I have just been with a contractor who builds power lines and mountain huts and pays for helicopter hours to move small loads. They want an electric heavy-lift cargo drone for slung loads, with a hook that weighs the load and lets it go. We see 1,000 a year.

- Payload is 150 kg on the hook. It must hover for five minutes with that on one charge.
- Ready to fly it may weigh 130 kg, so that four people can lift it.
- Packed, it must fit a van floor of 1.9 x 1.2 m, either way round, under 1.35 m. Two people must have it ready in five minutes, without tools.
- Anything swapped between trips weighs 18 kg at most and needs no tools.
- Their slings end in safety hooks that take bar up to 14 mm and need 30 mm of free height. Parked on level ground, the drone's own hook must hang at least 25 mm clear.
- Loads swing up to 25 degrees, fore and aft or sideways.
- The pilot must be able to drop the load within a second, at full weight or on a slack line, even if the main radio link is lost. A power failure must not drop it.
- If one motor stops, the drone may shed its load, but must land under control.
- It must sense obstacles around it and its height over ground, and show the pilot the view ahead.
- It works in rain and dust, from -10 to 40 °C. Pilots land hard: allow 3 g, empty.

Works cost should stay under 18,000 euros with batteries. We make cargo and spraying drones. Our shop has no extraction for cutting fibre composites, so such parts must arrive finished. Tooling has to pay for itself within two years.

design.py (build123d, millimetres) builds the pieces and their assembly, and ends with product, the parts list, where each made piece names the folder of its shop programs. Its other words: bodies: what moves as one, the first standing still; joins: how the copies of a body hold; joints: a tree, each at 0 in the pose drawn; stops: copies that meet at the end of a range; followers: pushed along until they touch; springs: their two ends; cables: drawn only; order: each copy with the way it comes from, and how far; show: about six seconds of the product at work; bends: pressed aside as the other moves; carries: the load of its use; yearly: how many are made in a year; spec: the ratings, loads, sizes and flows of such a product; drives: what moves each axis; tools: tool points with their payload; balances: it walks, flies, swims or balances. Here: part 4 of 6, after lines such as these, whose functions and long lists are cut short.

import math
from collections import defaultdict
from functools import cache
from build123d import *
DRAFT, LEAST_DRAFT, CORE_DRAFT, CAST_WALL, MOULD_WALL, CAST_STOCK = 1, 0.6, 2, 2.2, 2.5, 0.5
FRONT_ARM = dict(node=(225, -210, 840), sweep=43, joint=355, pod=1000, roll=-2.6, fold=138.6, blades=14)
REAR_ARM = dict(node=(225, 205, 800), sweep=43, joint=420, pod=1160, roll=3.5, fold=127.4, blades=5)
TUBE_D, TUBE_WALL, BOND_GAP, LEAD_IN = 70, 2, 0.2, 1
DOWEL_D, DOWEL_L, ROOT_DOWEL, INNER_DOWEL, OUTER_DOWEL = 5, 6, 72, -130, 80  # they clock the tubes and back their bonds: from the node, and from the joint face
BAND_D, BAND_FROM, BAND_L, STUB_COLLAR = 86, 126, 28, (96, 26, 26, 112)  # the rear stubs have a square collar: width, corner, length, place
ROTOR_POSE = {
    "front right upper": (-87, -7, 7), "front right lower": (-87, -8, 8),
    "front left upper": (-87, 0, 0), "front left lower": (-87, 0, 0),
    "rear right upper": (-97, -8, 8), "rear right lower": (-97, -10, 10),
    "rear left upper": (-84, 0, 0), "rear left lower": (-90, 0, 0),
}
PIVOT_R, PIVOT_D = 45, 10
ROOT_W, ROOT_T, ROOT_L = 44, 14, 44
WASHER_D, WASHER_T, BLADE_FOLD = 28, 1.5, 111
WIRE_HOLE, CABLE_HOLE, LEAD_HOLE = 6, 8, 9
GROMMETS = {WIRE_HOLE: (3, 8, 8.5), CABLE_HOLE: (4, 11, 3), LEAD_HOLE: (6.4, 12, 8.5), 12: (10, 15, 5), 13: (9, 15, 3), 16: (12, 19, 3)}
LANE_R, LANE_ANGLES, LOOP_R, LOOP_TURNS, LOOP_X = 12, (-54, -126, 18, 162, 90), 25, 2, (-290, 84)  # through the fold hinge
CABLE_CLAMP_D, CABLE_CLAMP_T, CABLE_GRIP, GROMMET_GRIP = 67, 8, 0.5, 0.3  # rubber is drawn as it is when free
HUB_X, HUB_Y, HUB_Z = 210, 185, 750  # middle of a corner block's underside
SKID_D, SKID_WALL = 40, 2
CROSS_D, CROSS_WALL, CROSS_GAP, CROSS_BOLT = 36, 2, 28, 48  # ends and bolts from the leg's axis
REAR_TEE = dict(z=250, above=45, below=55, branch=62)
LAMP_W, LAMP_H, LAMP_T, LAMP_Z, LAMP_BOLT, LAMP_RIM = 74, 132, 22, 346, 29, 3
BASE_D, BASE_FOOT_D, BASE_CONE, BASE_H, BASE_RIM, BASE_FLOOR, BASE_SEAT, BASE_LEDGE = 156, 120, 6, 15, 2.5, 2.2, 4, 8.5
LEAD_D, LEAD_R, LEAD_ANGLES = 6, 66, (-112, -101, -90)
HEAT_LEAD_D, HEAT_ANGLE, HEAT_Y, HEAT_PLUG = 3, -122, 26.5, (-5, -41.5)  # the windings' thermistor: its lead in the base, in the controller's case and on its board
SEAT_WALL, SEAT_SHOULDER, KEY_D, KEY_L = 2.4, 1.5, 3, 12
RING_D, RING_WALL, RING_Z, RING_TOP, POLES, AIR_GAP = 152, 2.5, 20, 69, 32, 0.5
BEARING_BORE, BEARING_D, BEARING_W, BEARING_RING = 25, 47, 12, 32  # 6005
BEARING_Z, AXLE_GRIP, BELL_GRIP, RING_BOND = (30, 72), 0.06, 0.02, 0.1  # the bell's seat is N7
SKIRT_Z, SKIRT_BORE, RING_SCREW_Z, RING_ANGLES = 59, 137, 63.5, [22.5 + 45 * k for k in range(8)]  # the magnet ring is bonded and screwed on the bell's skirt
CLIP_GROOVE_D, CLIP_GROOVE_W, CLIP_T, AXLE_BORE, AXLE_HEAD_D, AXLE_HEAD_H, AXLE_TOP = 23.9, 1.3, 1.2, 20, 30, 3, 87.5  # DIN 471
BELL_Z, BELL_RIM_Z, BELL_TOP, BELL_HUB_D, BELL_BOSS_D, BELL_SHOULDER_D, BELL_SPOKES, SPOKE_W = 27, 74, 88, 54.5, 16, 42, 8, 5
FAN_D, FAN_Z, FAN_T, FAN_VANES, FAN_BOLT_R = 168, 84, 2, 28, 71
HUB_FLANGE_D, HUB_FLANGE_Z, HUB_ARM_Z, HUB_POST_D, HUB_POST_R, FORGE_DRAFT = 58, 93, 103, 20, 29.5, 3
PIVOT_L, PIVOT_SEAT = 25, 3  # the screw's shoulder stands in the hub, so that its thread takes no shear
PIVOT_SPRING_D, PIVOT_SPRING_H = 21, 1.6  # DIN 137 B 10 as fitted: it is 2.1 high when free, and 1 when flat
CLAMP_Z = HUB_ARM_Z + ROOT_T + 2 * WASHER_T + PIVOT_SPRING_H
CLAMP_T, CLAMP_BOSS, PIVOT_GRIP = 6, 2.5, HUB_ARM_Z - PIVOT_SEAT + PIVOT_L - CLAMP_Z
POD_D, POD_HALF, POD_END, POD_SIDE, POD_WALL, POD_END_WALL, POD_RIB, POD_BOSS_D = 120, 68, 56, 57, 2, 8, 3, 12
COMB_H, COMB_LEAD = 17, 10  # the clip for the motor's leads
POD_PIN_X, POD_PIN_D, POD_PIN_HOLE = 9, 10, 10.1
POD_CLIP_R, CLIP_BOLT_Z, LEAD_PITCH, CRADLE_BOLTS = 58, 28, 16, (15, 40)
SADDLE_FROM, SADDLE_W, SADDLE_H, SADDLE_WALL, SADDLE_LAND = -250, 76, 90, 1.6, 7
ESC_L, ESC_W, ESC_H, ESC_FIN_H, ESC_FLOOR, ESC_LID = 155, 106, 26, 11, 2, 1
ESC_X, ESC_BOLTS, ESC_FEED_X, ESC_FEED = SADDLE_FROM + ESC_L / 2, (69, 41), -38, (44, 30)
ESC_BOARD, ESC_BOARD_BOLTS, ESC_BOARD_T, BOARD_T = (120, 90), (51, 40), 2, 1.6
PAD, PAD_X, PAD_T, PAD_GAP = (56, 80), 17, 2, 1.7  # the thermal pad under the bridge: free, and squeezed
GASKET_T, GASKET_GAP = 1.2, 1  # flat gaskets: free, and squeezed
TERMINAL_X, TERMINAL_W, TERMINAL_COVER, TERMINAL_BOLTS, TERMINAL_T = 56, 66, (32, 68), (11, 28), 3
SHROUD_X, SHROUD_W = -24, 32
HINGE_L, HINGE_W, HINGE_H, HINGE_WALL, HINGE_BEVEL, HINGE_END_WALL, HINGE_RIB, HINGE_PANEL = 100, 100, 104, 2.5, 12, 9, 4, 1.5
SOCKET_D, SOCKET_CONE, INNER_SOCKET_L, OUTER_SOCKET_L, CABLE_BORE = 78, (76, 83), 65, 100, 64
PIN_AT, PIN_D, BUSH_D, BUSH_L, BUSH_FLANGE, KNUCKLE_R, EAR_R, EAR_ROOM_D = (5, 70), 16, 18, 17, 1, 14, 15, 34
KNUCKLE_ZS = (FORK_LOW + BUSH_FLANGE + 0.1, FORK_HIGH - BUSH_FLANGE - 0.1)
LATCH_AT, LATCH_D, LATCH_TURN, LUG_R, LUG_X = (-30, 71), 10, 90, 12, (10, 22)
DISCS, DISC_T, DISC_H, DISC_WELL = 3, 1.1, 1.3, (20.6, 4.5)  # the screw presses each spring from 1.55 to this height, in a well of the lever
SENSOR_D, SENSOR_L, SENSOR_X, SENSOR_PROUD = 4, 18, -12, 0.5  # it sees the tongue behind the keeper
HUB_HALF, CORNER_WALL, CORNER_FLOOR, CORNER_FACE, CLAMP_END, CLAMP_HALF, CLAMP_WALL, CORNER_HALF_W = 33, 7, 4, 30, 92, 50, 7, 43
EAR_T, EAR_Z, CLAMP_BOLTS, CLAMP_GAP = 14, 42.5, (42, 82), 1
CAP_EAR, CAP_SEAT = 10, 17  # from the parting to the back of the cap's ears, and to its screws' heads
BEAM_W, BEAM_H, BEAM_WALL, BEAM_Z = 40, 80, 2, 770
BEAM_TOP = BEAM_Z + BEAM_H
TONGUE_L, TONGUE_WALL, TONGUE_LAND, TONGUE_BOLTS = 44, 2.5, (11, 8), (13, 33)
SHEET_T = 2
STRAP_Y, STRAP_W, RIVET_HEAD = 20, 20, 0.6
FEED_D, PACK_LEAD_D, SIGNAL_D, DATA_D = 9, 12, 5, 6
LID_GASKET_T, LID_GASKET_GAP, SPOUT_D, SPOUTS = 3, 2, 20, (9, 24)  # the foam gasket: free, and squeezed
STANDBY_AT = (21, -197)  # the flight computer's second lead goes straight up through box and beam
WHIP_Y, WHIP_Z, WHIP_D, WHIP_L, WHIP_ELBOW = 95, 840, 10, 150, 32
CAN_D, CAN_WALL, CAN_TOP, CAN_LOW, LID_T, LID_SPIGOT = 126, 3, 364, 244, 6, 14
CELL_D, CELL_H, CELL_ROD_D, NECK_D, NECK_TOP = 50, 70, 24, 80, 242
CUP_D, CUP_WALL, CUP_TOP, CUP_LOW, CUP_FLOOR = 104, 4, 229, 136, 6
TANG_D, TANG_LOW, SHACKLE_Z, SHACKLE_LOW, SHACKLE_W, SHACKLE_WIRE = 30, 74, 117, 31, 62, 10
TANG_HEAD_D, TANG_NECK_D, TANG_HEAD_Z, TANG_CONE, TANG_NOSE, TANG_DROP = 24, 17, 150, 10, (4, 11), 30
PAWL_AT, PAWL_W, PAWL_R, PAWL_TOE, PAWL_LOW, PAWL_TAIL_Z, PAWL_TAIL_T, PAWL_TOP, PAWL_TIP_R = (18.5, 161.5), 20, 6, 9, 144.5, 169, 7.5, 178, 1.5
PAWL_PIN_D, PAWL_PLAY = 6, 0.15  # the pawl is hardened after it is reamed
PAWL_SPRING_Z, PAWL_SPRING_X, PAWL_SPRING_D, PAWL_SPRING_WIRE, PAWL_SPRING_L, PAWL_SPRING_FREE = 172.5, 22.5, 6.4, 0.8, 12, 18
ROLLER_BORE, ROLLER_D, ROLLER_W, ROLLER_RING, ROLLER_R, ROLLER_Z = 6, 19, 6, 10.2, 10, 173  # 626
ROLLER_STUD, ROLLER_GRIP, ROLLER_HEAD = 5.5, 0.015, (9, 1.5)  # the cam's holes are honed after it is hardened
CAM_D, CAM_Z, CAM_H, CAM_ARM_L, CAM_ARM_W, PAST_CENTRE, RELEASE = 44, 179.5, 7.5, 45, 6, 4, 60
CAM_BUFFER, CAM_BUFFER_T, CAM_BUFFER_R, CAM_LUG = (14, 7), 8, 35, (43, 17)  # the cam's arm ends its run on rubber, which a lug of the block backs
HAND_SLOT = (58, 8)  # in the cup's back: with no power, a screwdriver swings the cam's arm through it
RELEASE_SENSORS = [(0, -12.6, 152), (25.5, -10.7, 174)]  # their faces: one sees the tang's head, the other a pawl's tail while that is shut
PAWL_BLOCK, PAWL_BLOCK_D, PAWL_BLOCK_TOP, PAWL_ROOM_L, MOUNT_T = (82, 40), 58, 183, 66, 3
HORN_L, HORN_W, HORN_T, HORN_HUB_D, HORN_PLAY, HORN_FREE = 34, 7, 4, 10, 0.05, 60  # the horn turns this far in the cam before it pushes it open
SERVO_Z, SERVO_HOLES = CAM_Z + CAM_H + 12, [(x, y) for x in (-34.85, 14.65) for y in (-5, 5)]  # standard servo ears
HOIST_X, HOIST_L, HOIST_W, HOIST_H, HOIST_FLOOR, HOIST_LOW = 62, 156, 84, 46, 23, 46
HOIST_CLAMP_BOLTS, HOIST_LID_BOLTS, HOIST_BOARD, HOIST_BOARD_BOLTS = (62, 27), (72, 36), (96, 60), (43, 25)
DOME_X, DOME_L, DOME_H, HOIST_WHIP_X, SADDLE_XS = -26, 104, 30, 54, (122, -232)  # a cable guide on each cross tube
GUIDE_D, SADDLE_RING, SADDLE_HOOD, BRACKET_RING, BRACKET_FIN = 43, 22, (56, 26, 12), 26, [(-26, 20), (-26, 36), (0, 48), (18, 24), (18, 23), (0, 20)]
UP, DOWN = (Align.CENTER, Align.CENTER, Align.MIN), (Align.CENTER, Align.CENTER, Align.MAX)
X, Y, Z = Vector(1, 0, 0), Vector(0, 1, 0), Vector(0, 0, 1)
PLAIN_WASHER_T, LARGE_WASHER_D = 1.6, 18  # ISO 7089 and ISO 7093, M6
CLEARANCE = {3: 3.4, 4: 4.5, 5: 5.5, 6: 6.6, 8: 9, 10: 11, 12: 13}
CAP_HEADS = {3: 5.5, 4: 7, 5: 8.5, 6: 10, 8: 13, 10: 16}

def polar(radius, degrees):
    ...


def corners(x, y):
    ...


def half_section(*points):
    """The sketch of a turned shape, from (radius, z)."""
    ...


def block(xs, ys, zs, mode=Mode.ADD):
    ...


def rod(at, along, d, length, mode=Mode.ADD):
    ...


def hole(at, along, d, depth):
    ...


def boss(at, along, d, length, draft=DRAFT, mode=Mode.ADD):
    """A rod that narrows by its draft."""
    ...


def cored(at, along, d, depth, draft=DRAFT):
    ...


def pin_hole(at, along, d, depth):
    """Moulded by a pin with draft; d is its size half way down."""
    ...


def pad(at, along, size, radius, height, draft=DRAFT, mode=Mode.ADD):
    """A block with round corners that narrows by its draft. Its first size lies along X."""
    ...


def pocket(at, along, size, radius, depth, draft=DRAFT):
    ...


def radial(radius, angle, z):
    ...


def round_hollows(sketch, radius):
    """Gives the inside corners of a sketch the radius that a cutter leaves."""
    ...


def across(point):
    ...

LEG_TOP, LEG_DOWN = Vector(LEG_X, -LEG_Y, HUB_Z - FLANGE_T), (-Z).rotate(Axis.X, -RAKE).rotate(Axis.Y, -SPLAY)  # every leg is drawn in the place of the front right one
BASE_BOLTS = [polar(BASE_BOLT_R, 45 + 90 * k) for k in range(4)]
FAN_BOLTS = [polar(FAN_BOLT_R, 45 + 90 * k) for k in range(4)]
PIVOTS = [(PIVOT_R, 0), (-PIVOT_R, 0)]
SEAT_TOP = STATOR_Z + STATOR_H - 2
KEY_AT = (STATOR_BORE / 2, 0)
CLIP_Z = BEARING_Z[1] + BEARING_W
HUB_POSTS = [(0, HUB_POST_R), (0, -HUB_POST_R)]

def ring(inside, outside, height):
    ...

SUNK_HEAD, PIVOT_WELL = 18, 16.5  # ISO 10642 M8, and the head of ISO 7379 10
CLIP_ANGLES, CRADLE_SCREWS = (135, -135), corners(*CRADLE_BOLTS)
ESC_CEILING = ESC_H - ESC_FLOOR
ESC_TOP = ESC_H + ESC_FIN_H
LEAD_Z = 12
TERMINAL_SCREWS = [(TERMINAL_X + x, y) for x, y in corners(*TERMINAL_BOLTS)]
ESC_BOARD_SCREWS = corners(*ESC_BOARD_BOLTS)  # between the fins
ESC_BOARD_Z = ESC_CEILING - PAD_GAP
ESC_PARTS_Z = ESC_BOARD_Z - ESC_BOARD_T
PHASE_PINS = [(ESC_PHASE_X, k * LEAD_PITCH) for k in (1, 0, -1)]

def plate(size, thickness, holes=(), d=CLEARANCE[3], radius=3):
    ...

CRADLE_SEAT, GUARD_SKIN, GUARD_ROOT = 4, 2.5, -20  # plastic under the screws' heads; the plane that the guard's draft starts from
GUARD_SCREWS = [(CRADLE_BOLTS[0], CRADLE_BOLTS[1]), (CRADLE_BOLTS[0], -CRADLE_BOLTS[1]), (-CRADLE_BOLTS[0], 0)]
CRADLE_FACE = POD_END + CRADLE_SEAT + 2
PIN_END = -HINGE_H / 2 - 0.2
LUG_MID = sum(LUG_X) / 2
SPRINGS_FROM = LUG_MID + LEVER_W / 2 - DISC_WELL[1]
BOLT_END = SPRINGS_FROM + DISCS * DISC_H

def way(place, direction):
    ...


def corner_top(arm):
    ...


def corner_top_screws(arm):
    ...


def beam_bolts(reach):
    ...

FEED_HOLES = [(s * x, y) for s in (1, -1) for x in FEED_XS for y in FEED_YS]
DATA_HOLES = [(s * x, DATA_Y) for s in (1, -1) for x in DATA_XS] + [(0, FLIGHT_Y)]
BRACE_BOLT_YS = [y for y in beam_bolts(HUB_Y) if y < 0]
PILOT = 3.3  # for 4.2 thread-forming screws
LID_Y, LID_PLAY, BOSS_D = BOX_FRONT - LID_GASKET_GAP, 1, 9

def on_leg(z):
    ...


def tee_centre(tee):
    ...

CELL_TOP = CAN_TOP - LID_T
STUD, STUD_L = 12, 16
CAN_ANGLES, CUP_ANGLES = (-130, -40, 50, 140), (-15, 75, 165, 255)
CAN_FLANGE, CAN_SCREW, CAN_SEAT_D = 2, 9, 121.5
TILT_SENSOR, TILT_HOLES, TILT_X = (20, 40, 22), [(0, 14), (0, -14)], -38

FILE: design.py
def can_lid(bore, sensor):
    """Its outer face lies on z = 0, its spigot below."""
    spigot = CAN_SEAT_D / 2 - 0.1
    with BuildPart() as lid:
        revolve(half_section((bore / 2, 0), (CAN_D / 2 - 0.5, 0), (CAN_D / 2, -0.5), (CAN_D / 2, -CAN_FLANGE),
                             (spigot, -CAN_FLANGE), (spigot, 0.5 - LID_SPIGOT), (spigot - 0.5, -LID_SPIGOT),
                             (spigot - 8, -LID_SPIGOT), (spigot - 8, -LID_T), (bore / 2, -LID_T)))
        for angle in CAN_ANGLES:
            seat = radial(spigot, angle if sensor else -angle, -CAN_SCREW)
            hole(seat.origin, -seat.z_dir, 4, 9)
        for x, y in TILT_HOLES * sensor:
            hole((TILT_X + x, y, 0), -Z, CLEARANCE[4], LID_T)
    return lid.part


def make_can_top():
    return can_lid(CLEARANCE[STUD], True)


def make_can_bottom():
    return can_lid(CELL_ROD_D + 4, False)


def make_load_cell():
    with BuildPart() as cell:
        rod((0, 0, CELL_TOP), -Z, CELL_D, CELL_H)
        rod((0, 0, CELL_TOP), -Z, CELL_ROD_D, CELL_TOP - NECK_TOP)
        rod((0, 0, NECK_TOP), -Z, STUD, STUD_L)
        hole((0, 0, CELL_TOP), -Z, STUD, STUD_L + 3)
    return cell.part


CUP_SPIGOT, CUP_SCREW_Z = 12, CUP_TOP - 6.5


def make_cup_lid():
    spigot, low = CUP_D / 2 - CUP_WALL - 0.05, CUP_TOP - CUP_SPIGOT
    with BuildPart() as lid:
        revolve(half_section((STUD / 2, NECK_TOP), (NECK_D / 2, NECK_TOP), (NECK_D / 2, CUP_TOP + 3), (CUP_D / 2, CUP_TOP + 3),
                             (CUP_D / 2, CUP_TOP), (spigot, CUP_TOP), (spigot, low + 0.5), (spigot - 0.5, low),
                             (spigot - 10, low), (spigot - 10, NECK_TOP - STUD_L), (STUD / 2, NECK_TOP - STUD_L)))
        for angle in CUP_ANGLES:
            seat = radial(spigot, angle, CUP_SCREW_Z)
            hole(seat.origin, -seat.z_dir, 5, 11)
    return lid.part


CUP_INSIDE, MOUNT_SCREWS, CUP_LEAD, TANG_BORE = CUP_LOW + CUP_FLOOR, [(34, 15), (-34, -15)], (20, 204), TANG_HEAD_D + 0.4


def make_hook_cup():
    inside, bore = CUP_D / 2 - CUP_WALL, TANG_D / 2 + 0.2
    with BuildPart() as cup:
        revolve(half_section((bore, CUP_LOW + 2), (bore + 2, CUP_LOW), (CUP_D / 2 - 1, CUP_LOW), (CUP_D / 2, CUP_LOW + 1), (CUP_D / 2, CUP_TOP),
                             (inside, CUP_TOP), (inside, CUP_INSIDE), (bore, CUP_INSIDE)))
        for seat in [radial(CUP_D / 2, a, CUP_SCREW_Z) for a in CUP_ANGLES]:
            hole(seat.origin, -seat.z_dir, CLEARANCE[5], 2 * CUP_WALL)
        seat = radial(CUP_D / 2, *CUP_LEAD)
        hole(seat.origin, -seat.z_dir, LEAD_HOLE, 2 * CUP_WALL)
        with BuildSketch(Plane.XZ):
            with Locations((0, CAM_Z + CAM_H / 2)):
                SlotOverall(*HAND_SLOT)
        extrude(amount=-CUP_D, mode=Mode.SUBTRACT)
        for x, y in MOUNT_SCREWS:
            hole((x, y, CUP_LOW), Z, 4, CUP_FLOOR)
    return cup.part


def head_underside(radius):
    return TANG_HEAD_Z - (TANG_HEAD_D / 2 - radius) * math.tan(math.radians(TANG_CONE))


PAWL_TAIL, PAWL_BACK = ROLLER_R + ROLLER_D / 2, PAWL_AT[0] + PAWL_R


def pawl_open():
    """The angle at which a pawl's tail meets its roller when that has been turned away."""
    tip = Vector(PAWL_TAIL + PAWL_TIP_R - PAWL_AT[0], PAWL_TOP - PAWL_TIP_R - PAWL_AT[1])
    reach = polar(ROLLER_R, RELEASE - PAST_CENTRE)[0] + ROLLER_D / 2 + PAWL_TIP_R - PAWL_AT[0]
    return round(math.degrees(math.acos(reach / tip.length) - math.atan2(tip.Y, tip.X)), 1)


def make_pawl():
    """Drawn flat, in its place right of the tang: Y is the height. Its spring keeps its tail on the roller, so that it opens with the cam, load or none."""
    inside, back = PAWL_AT[0] - PAWL_R, PAWL_TAIL + PAWL_TAIL_T
    with BuildPart() as pawl:
        with BuildSketch() as side:
            Polygon((PAWL_TOE, PAWL_LOW), (PAWL_BACK - 2, PAWL_LOW), (PAWL_BACK, PAWL_LOW + 2), (PAWL_BACK, PAWL_AT[1] + 1), (back, PAWL_TAIL_Z - 2),
                    (back, PAWL_TOP), (PAWL_TAIL, PAWL_TOP), (PAWL_TAIL, PAWL_TAIL_Z), (inside + 1.5, PAWL_AT[1] + 4), (inside + 1.5, head_underside(inside + 1.5)),
                    (PAWL_TOE, head_underside(PAWL_TOE)), align=None)
            fillet(side.vertices().group_by(Axis.Y)[-1], PAWL_TIP_R)
            round_hollows(side, 2.1)
            with Locations(PAWL_AT):
                Circle((PAWL_PIN_D + PAWL_PLAY) / 2, mode=Mode.SUBTRACT)
        extrude(amount=PAWL_W / 2, both=True)
        hole((PAWL_SPRING_X, PAWL_SPRING_Z, 0), X, 7, PAWL_TAIL_T)
    return pawl.part


def make_pawl_spring():
    return ring(PAWL_SPRING_D - 2 * PAWL_SPRING_WIRE, PAWL_SPRING_D, PAWL_SPRING_L)


CAM_SHUT, CAM_OPEN, HORN_AT = 90 - RELEASE / 2, 90 + RELEASE / 2, 90 - PAST_CENTRE - HORN_FREE / 2  # bearings of the cam's arm, and of the horn at rest


@cache
def pawl_block_plan():
    lug = [Vector(CAM_LUG[0], across_it).rotate(Axis.Z, CAM_OPEN) for across_it in (0, CAM_LUG[1])]
    with BuildSketch() as plan:
        RectangleRounded(*PAWL_BLOCK, 4)
        Circle(PAWL_BLOCK_D / 2)
        Polygon((0, 0), *lug, (-PAWL_BLOCK[0] / 2, PAWL_BLOCK[1] / 2), (-PAWL_BLOCK[0] / 2, 0), align=None)
        round_hollows(plan, 6.5)
        with Locations(MOUNT_SCREWS):
            Circle(CLEARANCE[4] / 2, mode=Mode.SUBTRACT)
    return plan.sketch


@cache
def cam_room(play):
    """The cam's bed, what its arm sweeps, and the buffer's seat."""
    with BuildSketch() as room:
        Circle(CAM_D / 2 + 0.05 + play)
        Polygon((0, 0), polar(PAWL_BLOCK_D, CAM_SHUT), polar(PAWL_BLOCK_D, CAM_OPEN), align=None)
        with Locations(Rot(0, 0, CAM_SHUT)):
            Rectangle(PAWL_BLOCK_D, CAM_ARM_W + 2 * play, align=(Align.MIN, Align.CENTER))
        with Locations(Rot(0, 0, CAM_OPEN)):
            Rectangle(PAWL_BLOCK_D, CAM_ARM_W / 2 + CAM_BUFFER_T, align=Align.MIN)
        round_hollows(room, 2)
    return room.sketch


def make_pawl_block():
    """Stands on the cup's floor. It carries the pawls and their sensors, guides the tang's head, and is the cam's bearing and its stop."""
    with BuildPart() as housing:
        with BuildSketch(Plane.XY.offset(CUP_INSIDE)):
            add(pawl_block_plan())
            RectangleRounded(PAWL_ROOM_L, PAWL_W + 0.4, 3.2, mode=Mode.SUBTRACT)
            Circle(TANG_BORE / 2, mode=Mode.SUBTRACT)
        extrude(amount=PAWL_BLOCK_TOP - CUP_INSIDE)
        hole((0, 0, PAWL_TAIL_Z), Z, 2 * PAWL_TAIL + 1, PAWL_BLOCK_TOP)
        extrude(Plane.XY.offset(CAM_Z) * cam_room(0), CAM_H, dir=Z, mode=Mode.SUBTRACT)
        for x, _, z in RELEASE_SENSORS:
            hole((x, 0, z), -Y, SENSOR_D + 0.1, PAWL_BLOCK_D)
        for s in (1, -1):
            hole((s * PAWL_AT[0], -PAWL_BLOCK_D, PAWL_AT[1]), Y, PAWL_PIN_D, 2 * PAWL_BLOCK_D)
            hole((s * PAWL_BLOCK[0] / 2, 0, PAWL_SPRING_Z), -s * X, 8, (PAWL_BLOCK[0] - PAWL_ROOM_L) / 2)
    return housing.part


ROLLERS = [polar(ROLLER_R, angle - PAST_CENTRE) for angle in (0, 180)]


def make_release_cam():
    """Carries the rollers. At rest the servo's horn bars it from opening; once pushed over centre, it runs ahead of the horn, so that the load never drives the servo."""
    wide, reach = HORN_W + 2 * HORN_PLAY, (HORN_L - HORN_W) / 2 + 0.3
    with BuildPart() as cam:
        with BuildSketch() as plan:
            Circle(CAM_D / 2)
            with Locations(Rot(0, 0, CAM_SHUT)):
                RectangleRounded(CAM_ARM_L, CAM_ARM_W, 1, align=(Align.MIN, Align.CENTER))
            round_hollows(plan, 1.6)
            with Locations(ROLLERS):
                Circle(ROLLER_STUD / 2, mode=Mode.SUBTRACT)
        extrude(amount=CAM_H)
        with BuildSketch(Plane.XY.offset(CAM_H)):
            Circle(HORN_HUB_D / 2 + 0.25)
            for start in (HORN_AT, HORN_AT + 180):
                SlotArc(Edge.make_circle(reach, start_angle=start, end_angle=start + HORN_FREE), wide)
                Polygon((0, 0), polar(reach, start), polar(reach, start + HORN_FREE), align=None)
            for angle in (HORN_AT, HORN_AT + HORN_FREE):
                Rectangle(2 * reach, wide, rotation=angle)
        extrude(amount=-HORN_T - 0.9, mode=Mode.SUBTRACT)
    return cam.part


def make_cam_buffer():
    return plate(CAM_BUFFER, CAM_BUFFER_T, radius=1)


def make_roller_pin():
    """Pressed into the cam up to its shoulder; its head keeps the roller on."""
    stud, seat, head = (ROLLER_STUD + ROLLER_GRIP) / 2, ROLLER_BORE / 2, ROLLER_HEAD[0] / 2  # the seat is k5, drawn line to line
    shoulder = CAM_Z - ROLLER_Z
    top = shoulder + CAM_H - 0.5
    with BuildPart() as pin:
        revolve(half_section((0, -ROLLER_HEAD[1]), (head, -ROLLER_HEAD[1]), (head, 0), (seat, 0), (seat, shoulder), (stud, shoulder),
                             (stud, top - 0.5), (stud - 0.5, top), (0, top)))
    return pin.part

def make_tang():
    """Its nose finds the cup's bore. When its sensor sees it home, the servo shuts the pawls under its head."""
    r, neck, shoulder, rim = TANG_HEAD_D / 2, TANG_NECK_D / 2, CUP_INSIDE - 1, TANG_HEAD_Z + 3
    with BuildPart() as tang:
        revolve(half_section((0, TANG_LOW), (TANG_D / 2 - 1, TANG_LOW), (TANG_D / 2, TANG_LOW + 1), (TANG_D / 2, shoulder - 1),
                             (TANG_D / 2 - 1, shoulder), (neck, shoulder), (neck, head_underside(neck)), (r, TANG_HEAD_Z), (r, rim),
                             (r - TANG_NOSE[0], rim + TANG_NOSE[1]), (0, rim + TANG_NOSE[1])))
        hole((-TANG_D, 0, SHACKLE_Z), X, 12, 2 * TANG_D)
    return tang.part


def make_shackle():
    """About its bolt."""
    half, drop = (SHACKLE_W - SHACKLE_WIRE) / 2, SHACKLE_Z - SHACKLE_LOW - SHACKLE_W / 2
    with BuildPart() as shackle:
        with BuildLine(Plane.XZ) as bow:
            Line((half, -6), (half, -drop))
            ThreePointArc((half, -drop), (0, -drop - half), (-half, -drop))
            Line((-half, -drop), (-half, -6))
        with BuildSketch(Plane.XY.offset(-6)):
            with Locations((half, 0)):
                Circle(SHACKLE_WIRE / 2)
        sweep(path=bow.wire())
        for s in (1, -1):
            rod((s * (TANG_D / 2 + 1), 0, 0), s * X, 22, SHACKLE_W / 2 - TANG_D / 2 - 0.5)
        hole((-SHACKLE_W, 0, 0), X, 10.2, 2 * SHACKLE_W)
    return shackle.part


def make_servo_case():
    """The ears' underside lies on z = 0; the output looks up."""
    with BuildPart() as case:
        block((-30.3, 10.1), (-10, 10), (-26.7, 10))
        block((-37.35, 17.15), (-10, 10), (0, 2.5))
        rod((0, 0, 10), Z, 13, 1.6)
        hole((0, 0, 11.6), -Z, 5.9, 4)
        with Locations(SERVO_HOLES):
            Hole(1.7)
    return case.part


def make_servo_output():
    """Spline and bar horn; the bar lies in the top of the cam."""
    with BuildPart() as output:
        rod((0, 0, 7.6), Z, 5.9, 6)
        with BuildSketch(Plane.XY.offset(12.6)):
            SlotOverall(HORN_L, HORN_W, rotation=-HORN_AT)
            Circle(HORN_HUB_D / 2)
        extrude(amount=HORN_T)
    return output.part


MOUNT_Z = CAM_Z + CAM_H + 0.4


def make_servo_mount():
    """A plate on two feet. It keeps the cam down in its bearing, and carries the servo."""
    ears, top = SERVO_Z - 2.5, MOUNT_Z + MOULD_WALL
    with BuildPart() as mount:
        with BuildSketch(Plane.XY.offset(MOUNT_Z)):
            add(pawl_block_plan())
            with Locations((-10.1, 0)):
                Rectangle(41, 20.6, mode=Mode.SUBTRACT)
            SlotOverall(HORN_L + 1, HORN_W + 1, rotation=HORN_AT, mode=Mode.SUBTRACT)
        extrude(amount=MOULD_WALL)
        for x, y in MOUNT_SCREWS:
            boss((x, y, top), -Z, 11.5, top - PAWL_BLOCK_TOP)
            cored((x, y, top), -Z, 7.6, top - PAWL_BLOCK_TOP - MOUNT_T)
            hole((x, y, top), -Z, CLEARANCE[4], top - PAWL_BLOCK_TOP)
        for x, y in SERVO_HOLES:
            boss((x, y, top), Z, 6, ears - top)
            hole((x, y, ears), -Z, 2.3, ears - MOUNT_Z)
    return mount.part


# ---------------------------------------------------------------- hoist controller
HOIST_FLANGE, HOIST_DRAINS, HOIST_PORT = (-22.5, -19.5), [(0, 34), (0, -34)], (26, 12, -42, 33)  # the port's recess: size, x, z
GLAND_D, GLAND_FLATS, GLAND_H, GLAND_THREAD, GLAND_NUT, GLAND_Y, GLAND_Z = 12, 15, 21, 9, (18, 5), 15, 35  # M12x1.5
GLANDS = {"cell": (-1, -GLAND_Y), "hub": (-1, GLAND_Y), "release": (1, GLAND_Y)}  # the box's end, and y
AERIAL_GASKET_D = 16


def hoist_opening():
    with BuildSketch() as room:
        RectangleRounded(HOIST_L - 2 * MOULD_WALL, HOIST_W - 2 * MOULD_WALL, 3)
        with Locations([(x + math.copysign(4, x), y + math.copysign(4, y)) for x, y in corners(*HOIST_LID_BOLTS)]):
            RectangleRounded(17, 17, 4.5, mode=Mode.SUBTRACT)
    return room.sketch


def hoist_room():
    with BuildPart() as room:
        extrude(hoist_opening(), HOIST_H - HOIST_FLOOR, taper=LEAST_DRAFT)
    return Plane((0, 0, HOIST_H), x_dir=X, z_dir=-Z) * room.part


def saddle_half(z, along, depth):
    """Hollows one side of the clamp: between its walls stand two ribs, with a seat for the tube and a boss for each screw."""
    floor = Vector(0, 0, z) + along * depth
    pocket((0, 0, z), along, (HOIST_L - 2 * MOULD_WALL - 0.6, HOIST_W - 2 * MOULD_WALL - 0.6), 3.5, depth, LEAST_DRAFT)
    for s in (1, -1):
        pad(floor + X * s * HOIST_CLAMP_BOLTS[0], -along, (MOULD_WALL, HOIST_W - 3), 0.5, depth, LEAST_DRAFT)
    for x, y in corners(*HOIST_CLAMP_BOLTS):
        boss(floor + (x, y), -along, BOSS_D, depth, LEAST_DRAFT)
    hole((-HOIST_L, 0, 0), X, CROSS_D, 2 * HOIST_L)


def hoist_moulding():
    with BuildPart() as box:
        pad((0, 0, HOIST_H), -Z, (HOIST_L, HOIST_W), 6, HOIST_H - CLAMP_GAP / 2, LEAST_DRAFT)
        add(hoist_room(), mode=Mode.SUBTRACT)
        saddle_half(CLAMP_GAP / 2, Z, HOIST_FLOOR - MOULD_WALL - CLAMP_GAP / 2)
        for x, y in corners(*HOIST_BOARD_BOLTS):
            for along in (Z, -Z):
                boss((x, y, HOIST_FLOOR - 1), along, 6.5, 5)
            hole((x, y, HOIST_FLOOR + 4), -Z, 2.3, 8.5)
        for x, y in corners(*HOIST_CLAMP_BOLTS):
            pin_hole((x, y, 0), Z, PILOT, HOIST_FLOOR - MOULD_WALL)
        for x, y in corners(*HOIST_LID_BOLTS):
            pin_hole((x, y, HOIST_H), -Z, PILOT, HOIST_H - HOIST_FLOOR)
        for x, y in HOIST_DRAINS:
            hole((x, y, HOIST_FLOOR), -Z, 2.5, MOULD_WALL)
        with BuildSketch(Plane.XZ.offset(HOIST_W / 2)):
            with Locations(HOIST_PORT[2:]):
                RectangleRounded(*HOIST_PORT[:2], 3)
                with GridLocations(6, 1, 3, 1):
                    Circle(1.5, mode=Mode.SUBTRACT)
        extrude(amount=-1, mode=Mode.SUBTRACT)
    return box.part


def make_hoist_box():
    """Sealed by glands and gaskets. Two small holes, sheltered over the clamp, let it breathe and drain."""
    with BuildPart() as box:
        add(hoist_moulding())
        for end, y in GLANDS.values():
            hole((end * HOIST_L / 2, y, GLAND_Z), -end * X, GLAND_D + 0.5, 2 * MOULD_WALL)
    return box.part


def make_hoist_gasket():
    with BuildPart() as gasket:
        add(plate((HOIST_L, HOIST_W), LID_GASKET_T, corners(*HOIST_LID_BOLTS), CLEARANCE[4], 6))
        extrude(hoist_opening(), LID_GASKET_T, mode=Mode.SUBTRACT)
    return gasket.part


def make_aerial_gasket():
    return ring(CLEARANCE[6], AERIAL_GASKET_D, GASKET_T)


def make_cable_gland():
    """Tightened on its cable. Its sealing ring lies on z = 0."""
    r = GLAND_FLATS / 2
    with BuildPart() as gland:
        revolve(half_section((0, -GLAND_THREAD), (GLAND_D / 2 - 0.9, -GLAND_THREAD), (GLAND_D / 2, 0.9 - GLAND_THREAD), (GLAND_D / 2, 0), (r - 0.2, 0),
                             (r - 0.2, GLAND_H - 4), (r - 3, GLAND_H), (0, GLAND_H)))
        for z, high in ((1, 4), (6, 7.5)):
            with BuildSketch(Plane.XY.offset(z)):
                RegularPolygon(r, 6, major_radius=False)
            extrude(amount=high)
        Hole(SIGNAL_D / 2)
    return gland.part


def make_gland_nut():
    with BuildPart() as nut:
        with BuildSketch():
            RegularPolygon(GLAND_NUT[0] / 2, 6, major_radius=False)
        extrude(amount=GLAND_NUT[1])
        Hole(GLAND_D / 2)
    return nut.part


def make_hoist_clamp():
    low, high = HOIST_FLANGE
    with BuildPart() as clamp:
        pad((0, 0, high), Z, (HOIST_L, HOIST_W), 6, -CLAMP_GAP / 2 - high, LEAST_DRAFT)
        saddle_half(-CLAMP_GAP / 2, -Z, -CLAMP_GAP / 2 - high)
        pad((0, 0, high), -Z, (HOIST_L + 28, HOIST_W), 6, high - low)
        pad((0, 0, low), -Z, (HOIST_L, HOIST_W - 4), 8, HOIST_LOW + low, CORE_DRAFT)
        pocket((0, 0, -HOIST_LOW), Z, (HOIST_L - 5.5, HOIST_W - 9.5), 5.5, HOIST_LOW + low, LEAST_DRAFT)
        for x, y in corners(*HOIST_CLAMP_BOLTS):
            pin_hole((x, y, 0), -Z, CLEARANCE[4] + 0.2, -low)
        for x, y in HOIST_DRAINS:
            hole((x, y - math.copysign(6, y), high), -Z, 4, high - low)
    return clamp.part


HOIST_LID_T, HOIST_LID_Z, HOIST_WHIP = 3, HOIST_H + LID_GASKET_GAP, (16, 48)


def hoist_dome(inset):
    with BuildPart() as dome:
        pad((DOME_X + 8, 0, 0), Z, (DOME_L - 2 * inset, HOIST_W - 26 - 2 * inset), 18 - inset, DOME_H - inset, CORE_DRAFT)
        fillet(dome.edges().group_by(Axis.Z)[-1], 14 - inset)
    return dome.part


def make_hoist_lid():
    with BuildPart() as lid:
        add(plate((HOIST_L, HOIST_W), HOIST_LID_T, corners(*HOIST_LID_BOLTS), CLEARANCE[4], 6))
        add(hoist_dome(0))
        add(hoist_dome(HOIST_LID_T), mode=Mode.SUBTRACT)
        hole((DOME_X, 0, DOME_H), -Z, CLEARANCE[6], 2 * HOIST_LID_T)
        hole((HOIST_WHIP_X, 0, 0), Z, CLEARANCE[6], HOIST_LID_T)
    return lid.part


def make_hoist_board():
    return plate(HOIST_BOARD, BOARD_T, corners(*HOIST_BOARD_BOLTS), 3.2)


def make_puck_antenna():
    with BuildPart() as puck:
        revolve(half_section((0, -12), (3, -12), (3, 0), (17, 0), (17, 6), (23, 12), (23, 17), (21, 19), (0, 19)))
    return puck.part


def guide_ring(along, length):
    """Bonded on a cross tube."""
    boss((0, 0, 0), along, GUIDE_D, length, LEAST_DRAFT)


def guide_bore(along, length):
    cored((0, 0, 0), along, CROSS_D + 0.3, length, -LEAST_DRAFT)


def make_cable_saddle():
    """Takes the hoist's spare lead along the rear cross tube."""
    length, width, height = SADDLE_HOOD
    with BuildPart() as saddle:
        with BuildSketch(Plane.YZ):
            with Locations((0, CROSS_D / 2 + height / 2 - 2)):
                RectangleRounded(width, height, 4)
        extrude(amount=length, taper=LEAST_DRAFT)
        guide_ring(X, SADDLE_RING)
        guide_bore(X, length)
        with BuildSketch(Plane.YZ):
            with Locations((0, CROSS_D / 2 + height / 2 - 6)):
                RectangleRounded(width - 6, height + 2, 2)
        extrude(amount=length, taper=-LEAST_DRAFT, mode=Mode.SUBTRACT)
    return saddle.part


def make_cable_bracket():
    """The sling is hung on it when the aircraft flies empty."""
    with BuildPart() as bracket:
        with BuildSketch():
            Polygon((-BRACKET_RING, -1.9), (0, -2.2), (BRACKET_RING, -1.9), (BRACKET_RING, 1.9), (0, 2.2), (-BRACKET_RING, 1.9), align=None)
        extrude(amount=2 * CROSS_D)
        with BuildSketch(Plane.XZ) as fin:
            Polygon(*BRACKET_FIN, align=None)
            fillet(fin.vertices().sort_by_distance(BRACKET_FIN[1])[0], 5)
        extrude(amount=CROSS_D, both=True, mode=Mode.INTERSECT)
        guide_ring(-X, BRACKET_RING)
        guide_bore(-X, BRACKET_RING)
    return bracket.part


# ---------------------------------------------------------------- standard parts
BUTTON_HEADS = {3: (5.7, 1.65), 4: (7.6, 2.2), 5: (9.5, 2.75), 6: (10.5, 3.3)}
PAN_HEADS = {2.9: (5.5, 2.4), 4.2: (8, 3.1)}
KEYS = {3: 2.5, 4: 3, 5: 4, 6: 5, 8: 6, 10: 8}
WASHERS = {6: (6.4, 12), 8: (8.4, 16), 10: (10.5, 20)}
NUTS = {5: (8, 6.2), 6: (10, 7), 8: (13, 9.2), 10: (16, 11.5)}


def key_socket(top, across_flats, depth):
    with BuildSketch(Plane.XY.offset(top)) as socket:
        RegularPolygon(across_flats / 2, 6, major_radius=False)
    extrude(socket.sketch, -depth, mode=Mode.SUBTRACT)


def cap_screw(d, length):
    with BuildPart() as screw:
        revolve(half_section((0, -length), (0.4 * d, -length), (d / 2, 0.1 * d - length), (d / 2, 0), (CAP_HEADS[d] / 2, 0), (CAP_HEADS[d] / 2, d), (0, d)))
        key_socket(d, KEYS[d], 0.55 * d)
    return screw.part


def button_screw(d, length):
    head, high = BUTTON_HEADS[d]
    with BuildPart() as screw:
        revolve(half_section((0, -length), (0.4 * d, -length), (d / 2, 0.1 * d - length), (d / 2, 0), (head / 2, 0), (head / 2, 0.25 * high), (0.27 * head, high), (0, high)))
        key_socket(high, 0.62 * d, 0.6 * high)
    return screw.part


def sunk_screw(d, length):
    with BuildPart() as screw:
        revolve(half_section((0, -length), (0.4 * d, -length), (d / 2, 0.1 * d - length), (d / 2, -0.62 * d), (1.12 * d, 0), (0, 0)))
        key_socket(0, 0.62 * d, 0.4 * d)
    return screw.part


def tapping_screw(d, length):
    head, high = PAN_HEADS[d]
    with BuildPart() as screw:
        revolve(half_section((0, -length), (0.1 * d, -length), (d / 2, 0.8 * d - length), (d / 2, 0), (head / 2, 0), (head / 2, 0.55 * high), (0.33 * head, high), (0, high)))
    return screw.part


def shoulder_screw(length):
    """ISO 7379, 10 mm shoulder from z = 0 up, M8 below."""
    with BuildPart() as screw:
        revolve(half_section((0, -13), (3.3, -13), (4, -12.3), (4, -2.8), (3.1, -2.8), (3.1, 0), (PIVOT_D / 2 - 0.01, 0),
                             (PIVOT_D / 2 - 0.01, length), (8, length), (8, length + 7), (0, length + 7)))
        key_socket(length + 7, 5, 4.2)
    return screw.part


def lock_nut(d):
    flats, high = NUTS[d]
    with BuildPart() as nut:
        with BuildSketch():
            RegularPolygon(flats / 2, 6, major_radius=False)
        extrude(amount=0.75 * high)
        Cylinder(0.46 * flats, high, align=UP)
        Hole(d / 2)
    return nut.part


def washer(d, thickness):
    return ring(*WASHERS[d], thickness)


def insert(d, length):
    with BuildPart() as part:
        Cylinder((d + 1) / 2, length, align=DOWN)
        Hole(d / 2)
    return part.part


def grommet(size):
    (bore, flange, length), sleeve = GROMMETS[size], (size + GROMMET_GRIP) / 2
    with BuildPart() as bush:
        revolve(half_section((bore / 2, 1.5), (flange / 2, 1.5), (flange / 2, 0), (sleeve, 0), (sleeve, -length), (bore / 2, -length)))
    return bush.part


def make_rivet_nut():
    with BuildPart() as nut:
        revolve(half_section((3.6, RIVET_HEAD), (4.95, RIVET_HEAD), (4.95, 0), (4.45, 0), (4.45, -13.9), (3, -13.9), (3, -7.4), (3.6, -7.4)))
    return nut.part


def plain_pin(d, length):
    with BuildPart() as part:
        Cylinder(d / 2, length, align=UP)
        chamfer(part.edges().filter_by(GeomType.CIRCLE), d / 10)
    return part.part


THUMB_L = 35


def make_thumb_screw():
    with BuildPart() as screw:
        revolve(half_section((0, -THUMB_L), (3, -THUMB_L), (3, 0), (6, 0), (6, 10), (12, 10), (12, 15), (0, 15)))
    return screw.part


def set_screw(d, length):
    with BuildPart() as screw:
        Cylinder(d / 2, length, align=DOWN)
        chamfer(screw.edges().group_by(Axis.Z)[0], 0.6)
        key_socket(0, d / 2, 3)
    return screw.part


# ---------------------------------------------------------------- putting it together
PLACES, BODIES = defaultdict(list), defaultdict(list, frame=[])
ORDER, JOINS, JOINTS, STOPS, FOLLOWERS, BENDS, SPRINGS, DRIVES, CABLES = ([] for _ in range(9))
HERE, FLIP, HALF_TURN = Location(), Rot(180, 0, 0), Rot(0, 0, 180)


def xyz(vector):
    return [round(value, 4) for value in Vector(vector)]


def facing(origin, z_dir, x_dir=None):
    return Plane(Vector(origin), x_dir=x_dir, z_dir=z_dir).location


def on_the_left(plane):
    return facing(across(tuple(plane.origin)), across(tuple(plane.z_dir)), across(tuple(plane.x_dir)))


def copies(piece, shape):
    return [place * shape for place in PLACES[piece]]


class Bench:
    """Pieces that are put together aside. Places and ways are given in the bench's own frame."""

    def __init__(self, name, frame=HERE, body="frame", steps=None):
        self.name, self.frame, self.body, self.steps = name, frame, body, [] if steps is None else steps

    def within(self, place, body=None):
        """The same bench, with another origin."""
        return Bench(self.name, self.frame * place, body or self.body, self.steps)

    def place(self, piece, place=HERE, body=None, **joins):
        PLACES[piece].append(self.frame * place)
        copy = f"{piece}-{len(PLACES[piece])}"
        BODIES[body or self.body].append(copy)
        JOINS.extend([copy, other, kind] for kind, others in joins.items() for other in ([others] if isinstance(others, str) else others))
        return copy

    def put(self, names, comes_from=None, travel=0):
        """comes_from: one way, or a list of moves from its place outward."""
        if isinstance(comes_from, list):
            self.steps.append({"put": names, "path": [xyz(way(self.frame, move)) for move in comes_from]})
        else:
            self.steps.append({"put": names, **({"from": xyz(way(self.frame, comes_from)), "travel": travel} if comes_from else {})})
        return names

    def fit(self, piece, place=HERE, comes_from=None, travel=0, body=None, **joins):
        return self.put([self.place(piece, place, body, **joins)], comes_from, travel)[0]

    def fasten(self, piece, points, head, travel=None, **joins):
        """Screws, nuts or inserts that bear on the points and come from the side of their heads."""
        travel = travel or 8 + float((piece + "x4").split()[-1].split("x")[1])
        return self.put([self.place(piece, facing(point, head), **joins) for point in points], head, travel)

    def bolt(self, screw, points, head, grip):
        self.fasten(screw, points, head)
        self.fasten("Lock nut " + screw.split()[-1].split("x")[0], [Vector(point) - head * grip for point in points], -head, 20)

    def take(self, other, comes_from=None, travel=0):
        ORDER.append({"group": other.name, "steps": other.steps})
        self.put(["@" + other.name], comes_from, travel)


def joint(name, on, place, kind="hinge", **more):
    """Moves the body of its name about, or along, the Z of the place."""
    JOINTS.append({"name": name, "type": kind, "on": on, "moves": name, "at": xyz(place.position), "axis": xyz(way(place, Z)), **more})


def stop(name, at, *between):
    STOPS.append({"joint": name, "at": at, "between": list(between)})


def level(points, z):
    return [(x, y, z) for x, y in points]


def upright(points, y):
    return [(x, y, z) for x, z in points]


class Arm:
    """One of the four arms. side: 1 on the right; hand: 1 if its fold pin lies on its own +Y."""

    def __init__(self, name):
        self.name, self.body = name, name + " arm"
        self.end, self.side = name.split()[0], 1 if "right" in name else -1
        self.sizes, self.back = (FRONT_ARM, -1) if self.end == "front" else (REAR_ARM, 1)
        self.hand = -self.side * self.back
        x, y, z = self.sizes["node"]
        self.frame = Pos(self.side * x, y, z) * Rot(0, 0, 90 - self.side * (90 - self.back * self.sizes["sweep"]))
        self.at_joint = Pos(self.sizes["joint"], 0, 0) * Rot(self.hand * self.sizes["roll"], 0, 0)
        self.pod = self.frame * Pos(self.sizes["pod"], 0, 0)
        self.halves = {name + " upper": self.pod, name + " lower": self.pod * FLIP}
        self.fold = self.sizes["fold"]
        self.folded = {name + " latch": LATCH_TURN}  # what is moved before the arm is folded


ARMS = [Arm(name) for name in ("front right", "front left", "rear right", "rear left")]
ESC_FACE = SADDLE_W / 2 + ESC_LID + GASKET_GAP
ESC_PLACE = facing((ESC_X, -ESC_FACE, 0), -Y, X)
SUNK = (GASKET_T - GASKET_GAP) / 2  # of a flat gasket, into each face


def mount_controller(bench, name):
    """The lid and its socket stay on the arm; the controller plugs onto them."""
    lid = bench.fit("Controller lid", Pos(0, 0, -GASKET_GAP - ESC_LID), Z, 10)
    bench.fit("Feed socket", Pos(ESC_FEED_X, 0, -GASKET_GAP), Z, 40, glue=lid)
    bench.fit("Controller gasket", Pos(0, 0, -GASKET_GAP - SUNK), Z, 20)
    stage = Bench(name + " board", bench.frame, bench.body)
    board = stage.fit("Controller board", Pos(0, 0, ESC_BOARD_Z) * FLIP)
    stage.put([stage.place("Feed plug", Pos(ESC_FEED_X, 0, ESC_PARTS_Z), solder=board)]
              + [stage.place("Phase terminal", Pos(x, y, ESC_PARTS_Z), solder=board) for x, y in PHASE_PINS], -Z, 10)
    unit = Bench(name + " controller", bench.frame, bench.body)
    case = unit.fit("Controller case")
    unit.fit("Thermal pad", Pos(PAD_X, 0, ESC_CEILING - (PAD_GAP + PAD_T) / 2), -Z, ESC_H, glue=case)  # self-adhesive
    unit.take(stage, -Z, ESC_H)
    unit.fasten("Cap screw M3x6", level(ESC_BOARD_SCREWS, ESC_PARTS_Z), -Z, ESC_H)
    unit.fasten("Grommet 9", [(ESC_L / 2, y, LEAD_Z) for _, y in PHASE_PINS], X, 15, press=case)
    unit.fasten("Grommet 6", [(ESC_L / 2, HEAT_Y, LEAD_Z)], X, 15, press=case)
    unit.fit("Fin shroud", Pos(SHROUD_X, 0, ESC_TOP), Z, 10, glue=case)
    bench.take(unit, Z, 30)
    bench.fasten("Cap screw M4x35", level(corners(*ESC_BOLTS), ESC_H), Z)
    bench.fit("Terminal gasket", Pos(TERMINAL_X, 0, ESC_TOP - SUNK), Z, 10)
    bench.fit("Terminal cover", Pos(TERMINAL_X, 0, ESC_TOP + GASKET_GAP), Z, 10)
    bench.fasten("Cap screw M3x10", level(TERMINAL_SCREWS, ESC_TOP + GASKET_GAP + TERMINAL_T), Z)


def mount_motor(bench, name):
    """The motor is built and run aside. Gives the bench that turns with the bell."""
    motor = Bench(name + " motor", bench.frame, bench.body)
    base = motor.fit("Motor base")
    motor.fasten("Grommet 9", level([polar(LEAD_R, angle) for angle in LEAD_ANGLES], BASE_LEDGE), Z, SEAT_TOP, press=base)
    motor.fasten("Grommet 6", [(*polar(LEAD_R, HEAT_ANGLE), BASE_LEDGE)], Z, SEAT_TOP, press=base)
    axle = motor.fit("Motor axle", HERE, -Z, AXLE_TOP + 10, press=base)
    motor.fasten("Cap screw M6x16", level(BASE_BOLTS, BASE_SEAT), Z, AXLE_TOP + 16)  # they are driven between the bell's spokes
    stator = motor.fit("Stator", HERE, Z, AXLE_TOP, glue=base)
    motor.fit("Stator key", Pos(*KEY_AT, SEAT_TOP - KEY_L), Z, 50, glue=base)

    turned = Rot(0, 0, ROTOR_POSE[name][0] * (1 if "upper" in name else -1))
    rotor = Bench(name + " bell", bench.frame * turned, name + " rotor")
    bell = rotor.fit("Motor bell")
    magnets = rotor.fit("Magnet ring", HERE, -Z, 50, glue=bell)
    radial_screws(rotor, "Button screw M3x6", RING_D / 2, RING_ANGLES, RING_SCREW_Z)
    for z in BEARING_Z:
        rotor.put([rotor.place("Bearing outer ring", Pos(0, 0, z), press=bell), rotor.place("Bearing inner ring", Pos(0, 0, z), bench.body, press=axle)], Z, BELL_TOP)
        if z == BEARING_Z[0]:
            rotor.put([rotor.place("Bearing spacer", Pos(0, 0, z + BEARING_W)), rotor.place("Inner spacer", Pos(0, 0, z + BEARING_W), bench.body)], Z, BELL_TOP)
    motor.take(rotor, Z, AXLE_TOP)
    motor.fit("Circlip", Pos(0, 0, CLIP_Z), Z, 10, snap=axle)
    bench.take(motor, Z, 20)
    DRIVES.append({"joint": rotor.body, "by": [stator, magnets], "rated": 22, "peak": 38, "speed": 15600})  # the rotor takes the rated torque at about 2000 rpm, the peak at about 2600
    return bench.within(turned, rotor.body)


def mount_rotor(bench, arm, name):
    heading, *lags = ROTOR_POSE[name]
    upper = "upper" in name
    joint(bench.body, arm.body, arm.pod * Pos(0, 0, (POD_HALF + BELL_Z) * (1 if upper else -1)))
    arm.folded[bench.body] = -90 - heading + arm.hand * arm.back * arm.sizes["blades"]
    bench.fit("Fan cover", HERE, Z, 20)
    bench.fasten("Cap screw M3x20", level(FAN_BOLTS, FAN_Z + FAN_T), Z)
    hub = bench.fit("Rotor hub", HERE, Z, 10)
    for k, (lag, pivot) in enumerate(zip(lags, PIVOTS)):
        body = f"{name} blade {k + 1}"
        root = Pos(*pivot, HUB_ARM_Z + WASHER_T + ROOT_T / 2) * (HERE if upper else FLIP) * Rot(0, 0, 180 * k + lag)
        washer = bench.fit("Blade washer", Pos(*pivot, HUB_ARM_Z), Z, 30, body)
        blade = bench.fit("Blade " + SPIN[name], root, Z, 30, body, glue=washer)
        washer = bench.fit("Blade washer", Pos(*pivot, HUB_ARM_Z + WASHER_T + ROOT_T), Z, 10, body, glue=blade)
        spring = bench.fit("Blade spring washer", Pos(*pivot, CLAMP_Z - PIVOT_SPRING_H), Z, 10)
        joint(body, bench.body, bench.frame * root, range=[-BLADE_FOLD - lag, BLADE_FOLD - lag], holds_by=[spring, washer])
        stop(body, BLADE_FOLD - lag, blade, hub)
        stop(body, -BLADE_FOLD - lag, blade, hub)
        arm.folded[body] = 180 * k - 90 - lag
    bench.fit("Blade clamp", Pos(0, 0, CLAMP_Z), Z, 10)
    bench.fasten("Sunk screw M8x55", level(HUB_POSTS, CLAMP_Z + CLAMP_T - SUNK_HEAD / 2 + 1.12 * 8), Z)
    bench.fasten("Shoulder screw 10x25", level(PIVOTS, HUB_ARM_Z - PIVOT_SEAT), Z, 50)


# The two rotors of a pod turn against each other, and so do neighbours
SPIN = {name: "cw" if (arm.hand > 0) == ("upper" in name) else "ccw" for arm in ARMS for name in arm.halves}


def dowels(bench, x, holder, sides=(1, -1)):
    for s in sides:
        bench.fit("Tube dowel", facing((x, s * (TUBE_D / 2 - TUBE_WALL), 0), s * Y), s * Y, 12, press=holder)


def mount_latch(top, arm, hinge):
    """Gives the bolt. The springs press the lever on the lug, shut or open, so that it stays where it is put."""
    latch, axle = arm.name + " latch", Vector(0, arm.hand * LATCH_AT[0], LATCH_AT[1])
    lever_place = facing(axle + X * LUG_MID, arm.hand * X, arm.hand * Y)
    lever = top.fit("Latch lever", lever_place, [arm.hand * Y * -2 + Z * 4, Z * 60], body=latch)
    turning = top.within(facing(axle, X, Y), latch)
    bolt = turning.fit("Latch bolt", HERE, -Z, BOLT_END + 10)
    for k in range(DISCS):
        turning.fit("Disc spring", Pos(0, 0, SPRINGS_FROM + (k + k % 2) * DISC_H) * (FLIP if k % 2 else HERE), Z, 20)
    end_screw(turning, (0, 0, BOLT_END), Z)
    joint(latch, arm.body, top.frame * lever_place, range=[0, LATCH_TURN], holds_by=[lever, hinge])
    stop(latch, 0, lever, hinge)
    stop(latch, LATCH_TURN, lever, hinge)
    return bolt


def end_screw(bench, at, head):
    bench.fasten("Large washer", [at], head, 10)
    bench.fasten("Button screw M6x10", [Vector(at) + head * PLAIN_WASHER_T], head)

def mount_arm(drone, arm, corner):
    end, hand, sizes, handed = arm.end.capitalize(), arm.hand, arm.sizes, " a" if arm.hand > 0 else " b"
    root, rolled = Bench(arm.name + " stub", arm.frame), Rot(hand * sizes["roll"], 0, 0)
    stub = root.fit(end + " stub", rolled)
    root.fit("Cable clamp", facing((sizes["joint"] + LOOP_X[0] - CABLE_CLAMP_T, 0, 0), X, Y), -X, 120, press=stub)
    band, at = ("Stub band", BAND_FROM) if arm.end == "front" else ("Stub collar", STUB_COLLAR[3])
    root.fit(band, facing((at, 0, 0), X, Y), -X, at + BAND_L, glue=stub)
    inner = root.fit("Inner hinge" + handed, arm.at_joint, X, HINGE_L, glue=stub)
    fixed = root.within(arm.at_joint)
    dowels(fixed, INNER_DOWEL, inner)
    fixed.fit("Latch sensor", Pos(SENSOR_X, hand * LATCH_AT[0], HINGE_H / 2 + SENSOR_PROUD), Z, SENSOR_L + 10, glue=inner)
    drone = drone.within(arm.frame)
    drone.take(root, X, CLAMP_END)
    dowels(drone.within(rolled), ROOT_DOWEL, corner, [hand])
    cap = drone.within(facing((0, 0, 0), X, -hand * Y))
    JOINS.append([stub, cap.fit("Clamp cap", HERE, X, 45), "clamp"])
    JOINS.append([stub, corner, "clamp"])
    cap.fasten("Cap screw M6x30", [(CAP_SEAT, s * EAR_Z, z) for z in CLAMP_BOLTS for s in (1, -1)], X)

    outer = Bench(arm.body, arm.frame, arm.body)
    tube = outer.fit(f"{end} arm tube {arm.name.split()[1]}")
    outer.fit("Cable clamp", facing((sizes["joint"] + LOOP_X[1], 0, 0), X, Y), -X, 80, press=tube)
    hinge = arm.hinge = outer.fit("Outer hinge" + handed, arm.at_joint, -X, OUTER_SOCKET_L, glue=tube)
    dowels(outer.within(arm.at_joint), OUTER_DOWEL, hinge)
    pin_at = Vector(PIN_AT[0], hand * PIN_AT[1])
    for s, z in zip((-1, 1), KNUCKLE_ZS):
        outer.within(arm.at_joint).fasten("Hinge bush", [pin_at + Z * z], s * Z, 40, press=hinge)
    pod = outer.within(Pos(sizes["pod"], 0, 0))
    pod.fit("Controller saddle", HERE, X, 310, glue=tube)
    pod.fit("Pod housing", HERE, X, POD_D, glue=tube)
    pod.fit("Pod pin", facing((POD_PIN_X, -POD_SIDE, 0), Y), Y, POD_D)
    for s in (1, -1):
        pod.fasten("Washer M6", [(POD_PIN_X, s * POD_SIDE, 0)], s * Y, 10)
        pod.fasten("Button screw M6x12", [(POD_PIN_X, s * (POD_SIDE + PLAIN_WASHER_T), 0)], s * Y)
    if arm.end == "front":
        arm.cradle = pod.fit("Front cradle " + arm.name.split()[1], HERE, X, 90)
        pod.fasten("Cap screw M4x12", [(POD_END + CRADLE_SEAT, -hand * y, z) for y, z in GUARD_SCREWS], X, 40)
    else:
        arm.cradle = pod.fit("Rear cradle", HERE if hand > 0 else FLIP, X, 30)
        pod.fasten("Cap screw M4x12", [(CRADLE_FACE, y, z) for y, z in CRADLE_SCREWS], X)
    for name, place in arm.halves.items():
        half = Bench(outer.name, place, arm.body, outer.steps)
        mount_controller(half.within(ESC_PLACE), name)
        clip = half.within(facing((*polar(POD_CLIP_R, CLIP_ANGLES[1]), 0), Vector(*polar(1, CLIP_ANGLES[1])), Vector(*polar(1, CLIP_ANGLES[1] + 90))))
        clip.fit("Lead clip", HERE, Z, 12)
        clip.fasten("Cap screw M3x25", [(0, s * CLIP_BOLT_Z, COMB_H) for s in (1, -1)], Z)
        mount_rotor(mount_motor(half.within(Pos(0, 0, POD_HALF)), name), arm, name)
    drone.take(outer, X, 60)

    top = drone.within(arm.at_joint)
    top.fit("Hinge pin", Pos(pin_at), Z, HINGE_H)
    end_screw(top, pin_at + Z * PIN_END, -Z)
    bolt = mount_latch(top, arm, hinge)

    ahead = next(other for other in ARMS if other.side == arm.side)
    joint(arm.body, "frame", top.frame * facing(pin_at, hand * Z), range=[0, arm.fold], holds_by=[bolt, inner],
          after=arm.folded if arm is ahead else {**ahead.folded, ahead.body: ahead.fold, **arm.folded})
    stop(arm.body, 0, hinge, inner)
    stop(arm.body, arm.fold, *((hinge, inner) if arm is ahead else (tube, ahead.cradle)))
    if arm is not ahead:
        BENDS.append([arm.cradle, ahead.hinge])


def build_frame(drone):
    """The corner blocks' tongues are bonded and screwed in the beams. Gives the blocks, by arm."""
    blocks, rear = {}, Bench("rear beam")
    for bench, end, turn, first, second in ((drone, "front", HERE, "right", "left"), (rear, "rear", HALF_TURN, "left", "right")):
        bench = bench.within(turn * Pos(0, -HUB_Y, 0))
        blocks[f"{end} {first}"] = bench.fit(f"Corner {end} {first}", Pos(HUB_X, 0, HUB_Z))
        beam = bench.fit("Crossbeam", Pos(0, 0, BEAM_Z), -X, TONGUE_L + 10, glue=blocks[f"{end} {first}"])
        if end == "front":
            for piece, holes in (("Grommet 12", FEED_HOLES), ("Grommet 9", DATA_HOLES)):
                bench.fasten(piece, [(x, y + HUB_Y, BEAM_Z) for x, y in holes], -Z, 12, press=beam)
            bench.fasten("Grommet 9", [(0, 0, BEAM_TOP)], Z, 12, press=beam)
            for z, outward in ((BEAM_Z, -Z), (BEAM_TOP, Z)):
                bench.fasten("Grommet 8", [(STANDBY_AT[0], STANDBY_AT[1] + HUB_Y, z)], outward, 12, press=beam)
        blocks[f"{end} {second}"] = bench.fit(f"Corner {end} {second}", Pos(-HUB_X, 0, HUB_Z), -X, TONGUE_L + 10, glue=beam)
        for z, head in ((BEAM_TOP, Z), (BEAM_Z, -Z)):
            bench.fasten("Button screw M6x12", [(x, 0, z) for x in beam_bolts(HUB_X)], head)
    for side, name in ((1, "right"), (-1, "left")):
        beam = drone.fit("Side beam", Pos(side * HUB_X, 0, BEAM_Z) * Rot(0, 0, 90), Y, TONGUE_L + 10, glue=[blocks["front " + name], blocks["rear " + name]])
        drone.fasten("Rivet nut", [(side * HUB_X, STRAP_Y, BEAM_TOP)], Z, 20, crimp=beam)
        drone.fasten("Rivet nut", [(side * (HUB_X + BEAM_W / 2), WHIP_Y, WHIP_Z)], side * X, 20, crimp=beam)
    drone.take(rear, Y, TONGUE_L + 10)
    for z, head in ((BEAM_TOP, Z), (BEAM_Z, -Z)):
        drone.fasten("Button screw M6x12", [(side * HUB_X, y, z) for side in (1, -1) for y in beam_bolts(HUB_Y) if z == BEAM_TOP or y not in BRACE_BOLT_YS], head)
    top = HUB_Z + corner_top(REAR_ARM)
    for side in (1, -1):
        cover = Pos(side * HUB_X, HUB_Y, top) * (HALF_TURN if side < 0 else Pos(0, 0, SHEET_T) * FLIP)
        drone.fit("Corner cover", cover, Z, 10)
        drone.fasten("Button screw M4x10", [(side * (HUB_X + x), HUB_Y - y, top + SHEET_T) for x, y in corner_top_screws(REAR_ARM)], Z)
    return blocks


HOIST_PLACE = Pos(HOIST_X, -tee_centre(REAR_TEE).Y, REAR_TEE["z"])
LAMP_FACING = (LEG_DOWN * LEG_DOWN.Y - Y).normalized()
LAMP_PLACE = Plane(on_leg(LAMP_Z) + LAMP_FACING * SKID_D / 2, x_dir=LAMP_FACING.cross(LEG_DOWN), z_dir=LAMP_FACING)


def at_leg(plane, side, back):
    """A place on the front right leg, taken to one of the four."""
    return (HALF_TURN if back > 0 else HERE) * (plane.location if side * back < 0 else on_the_left(plane))
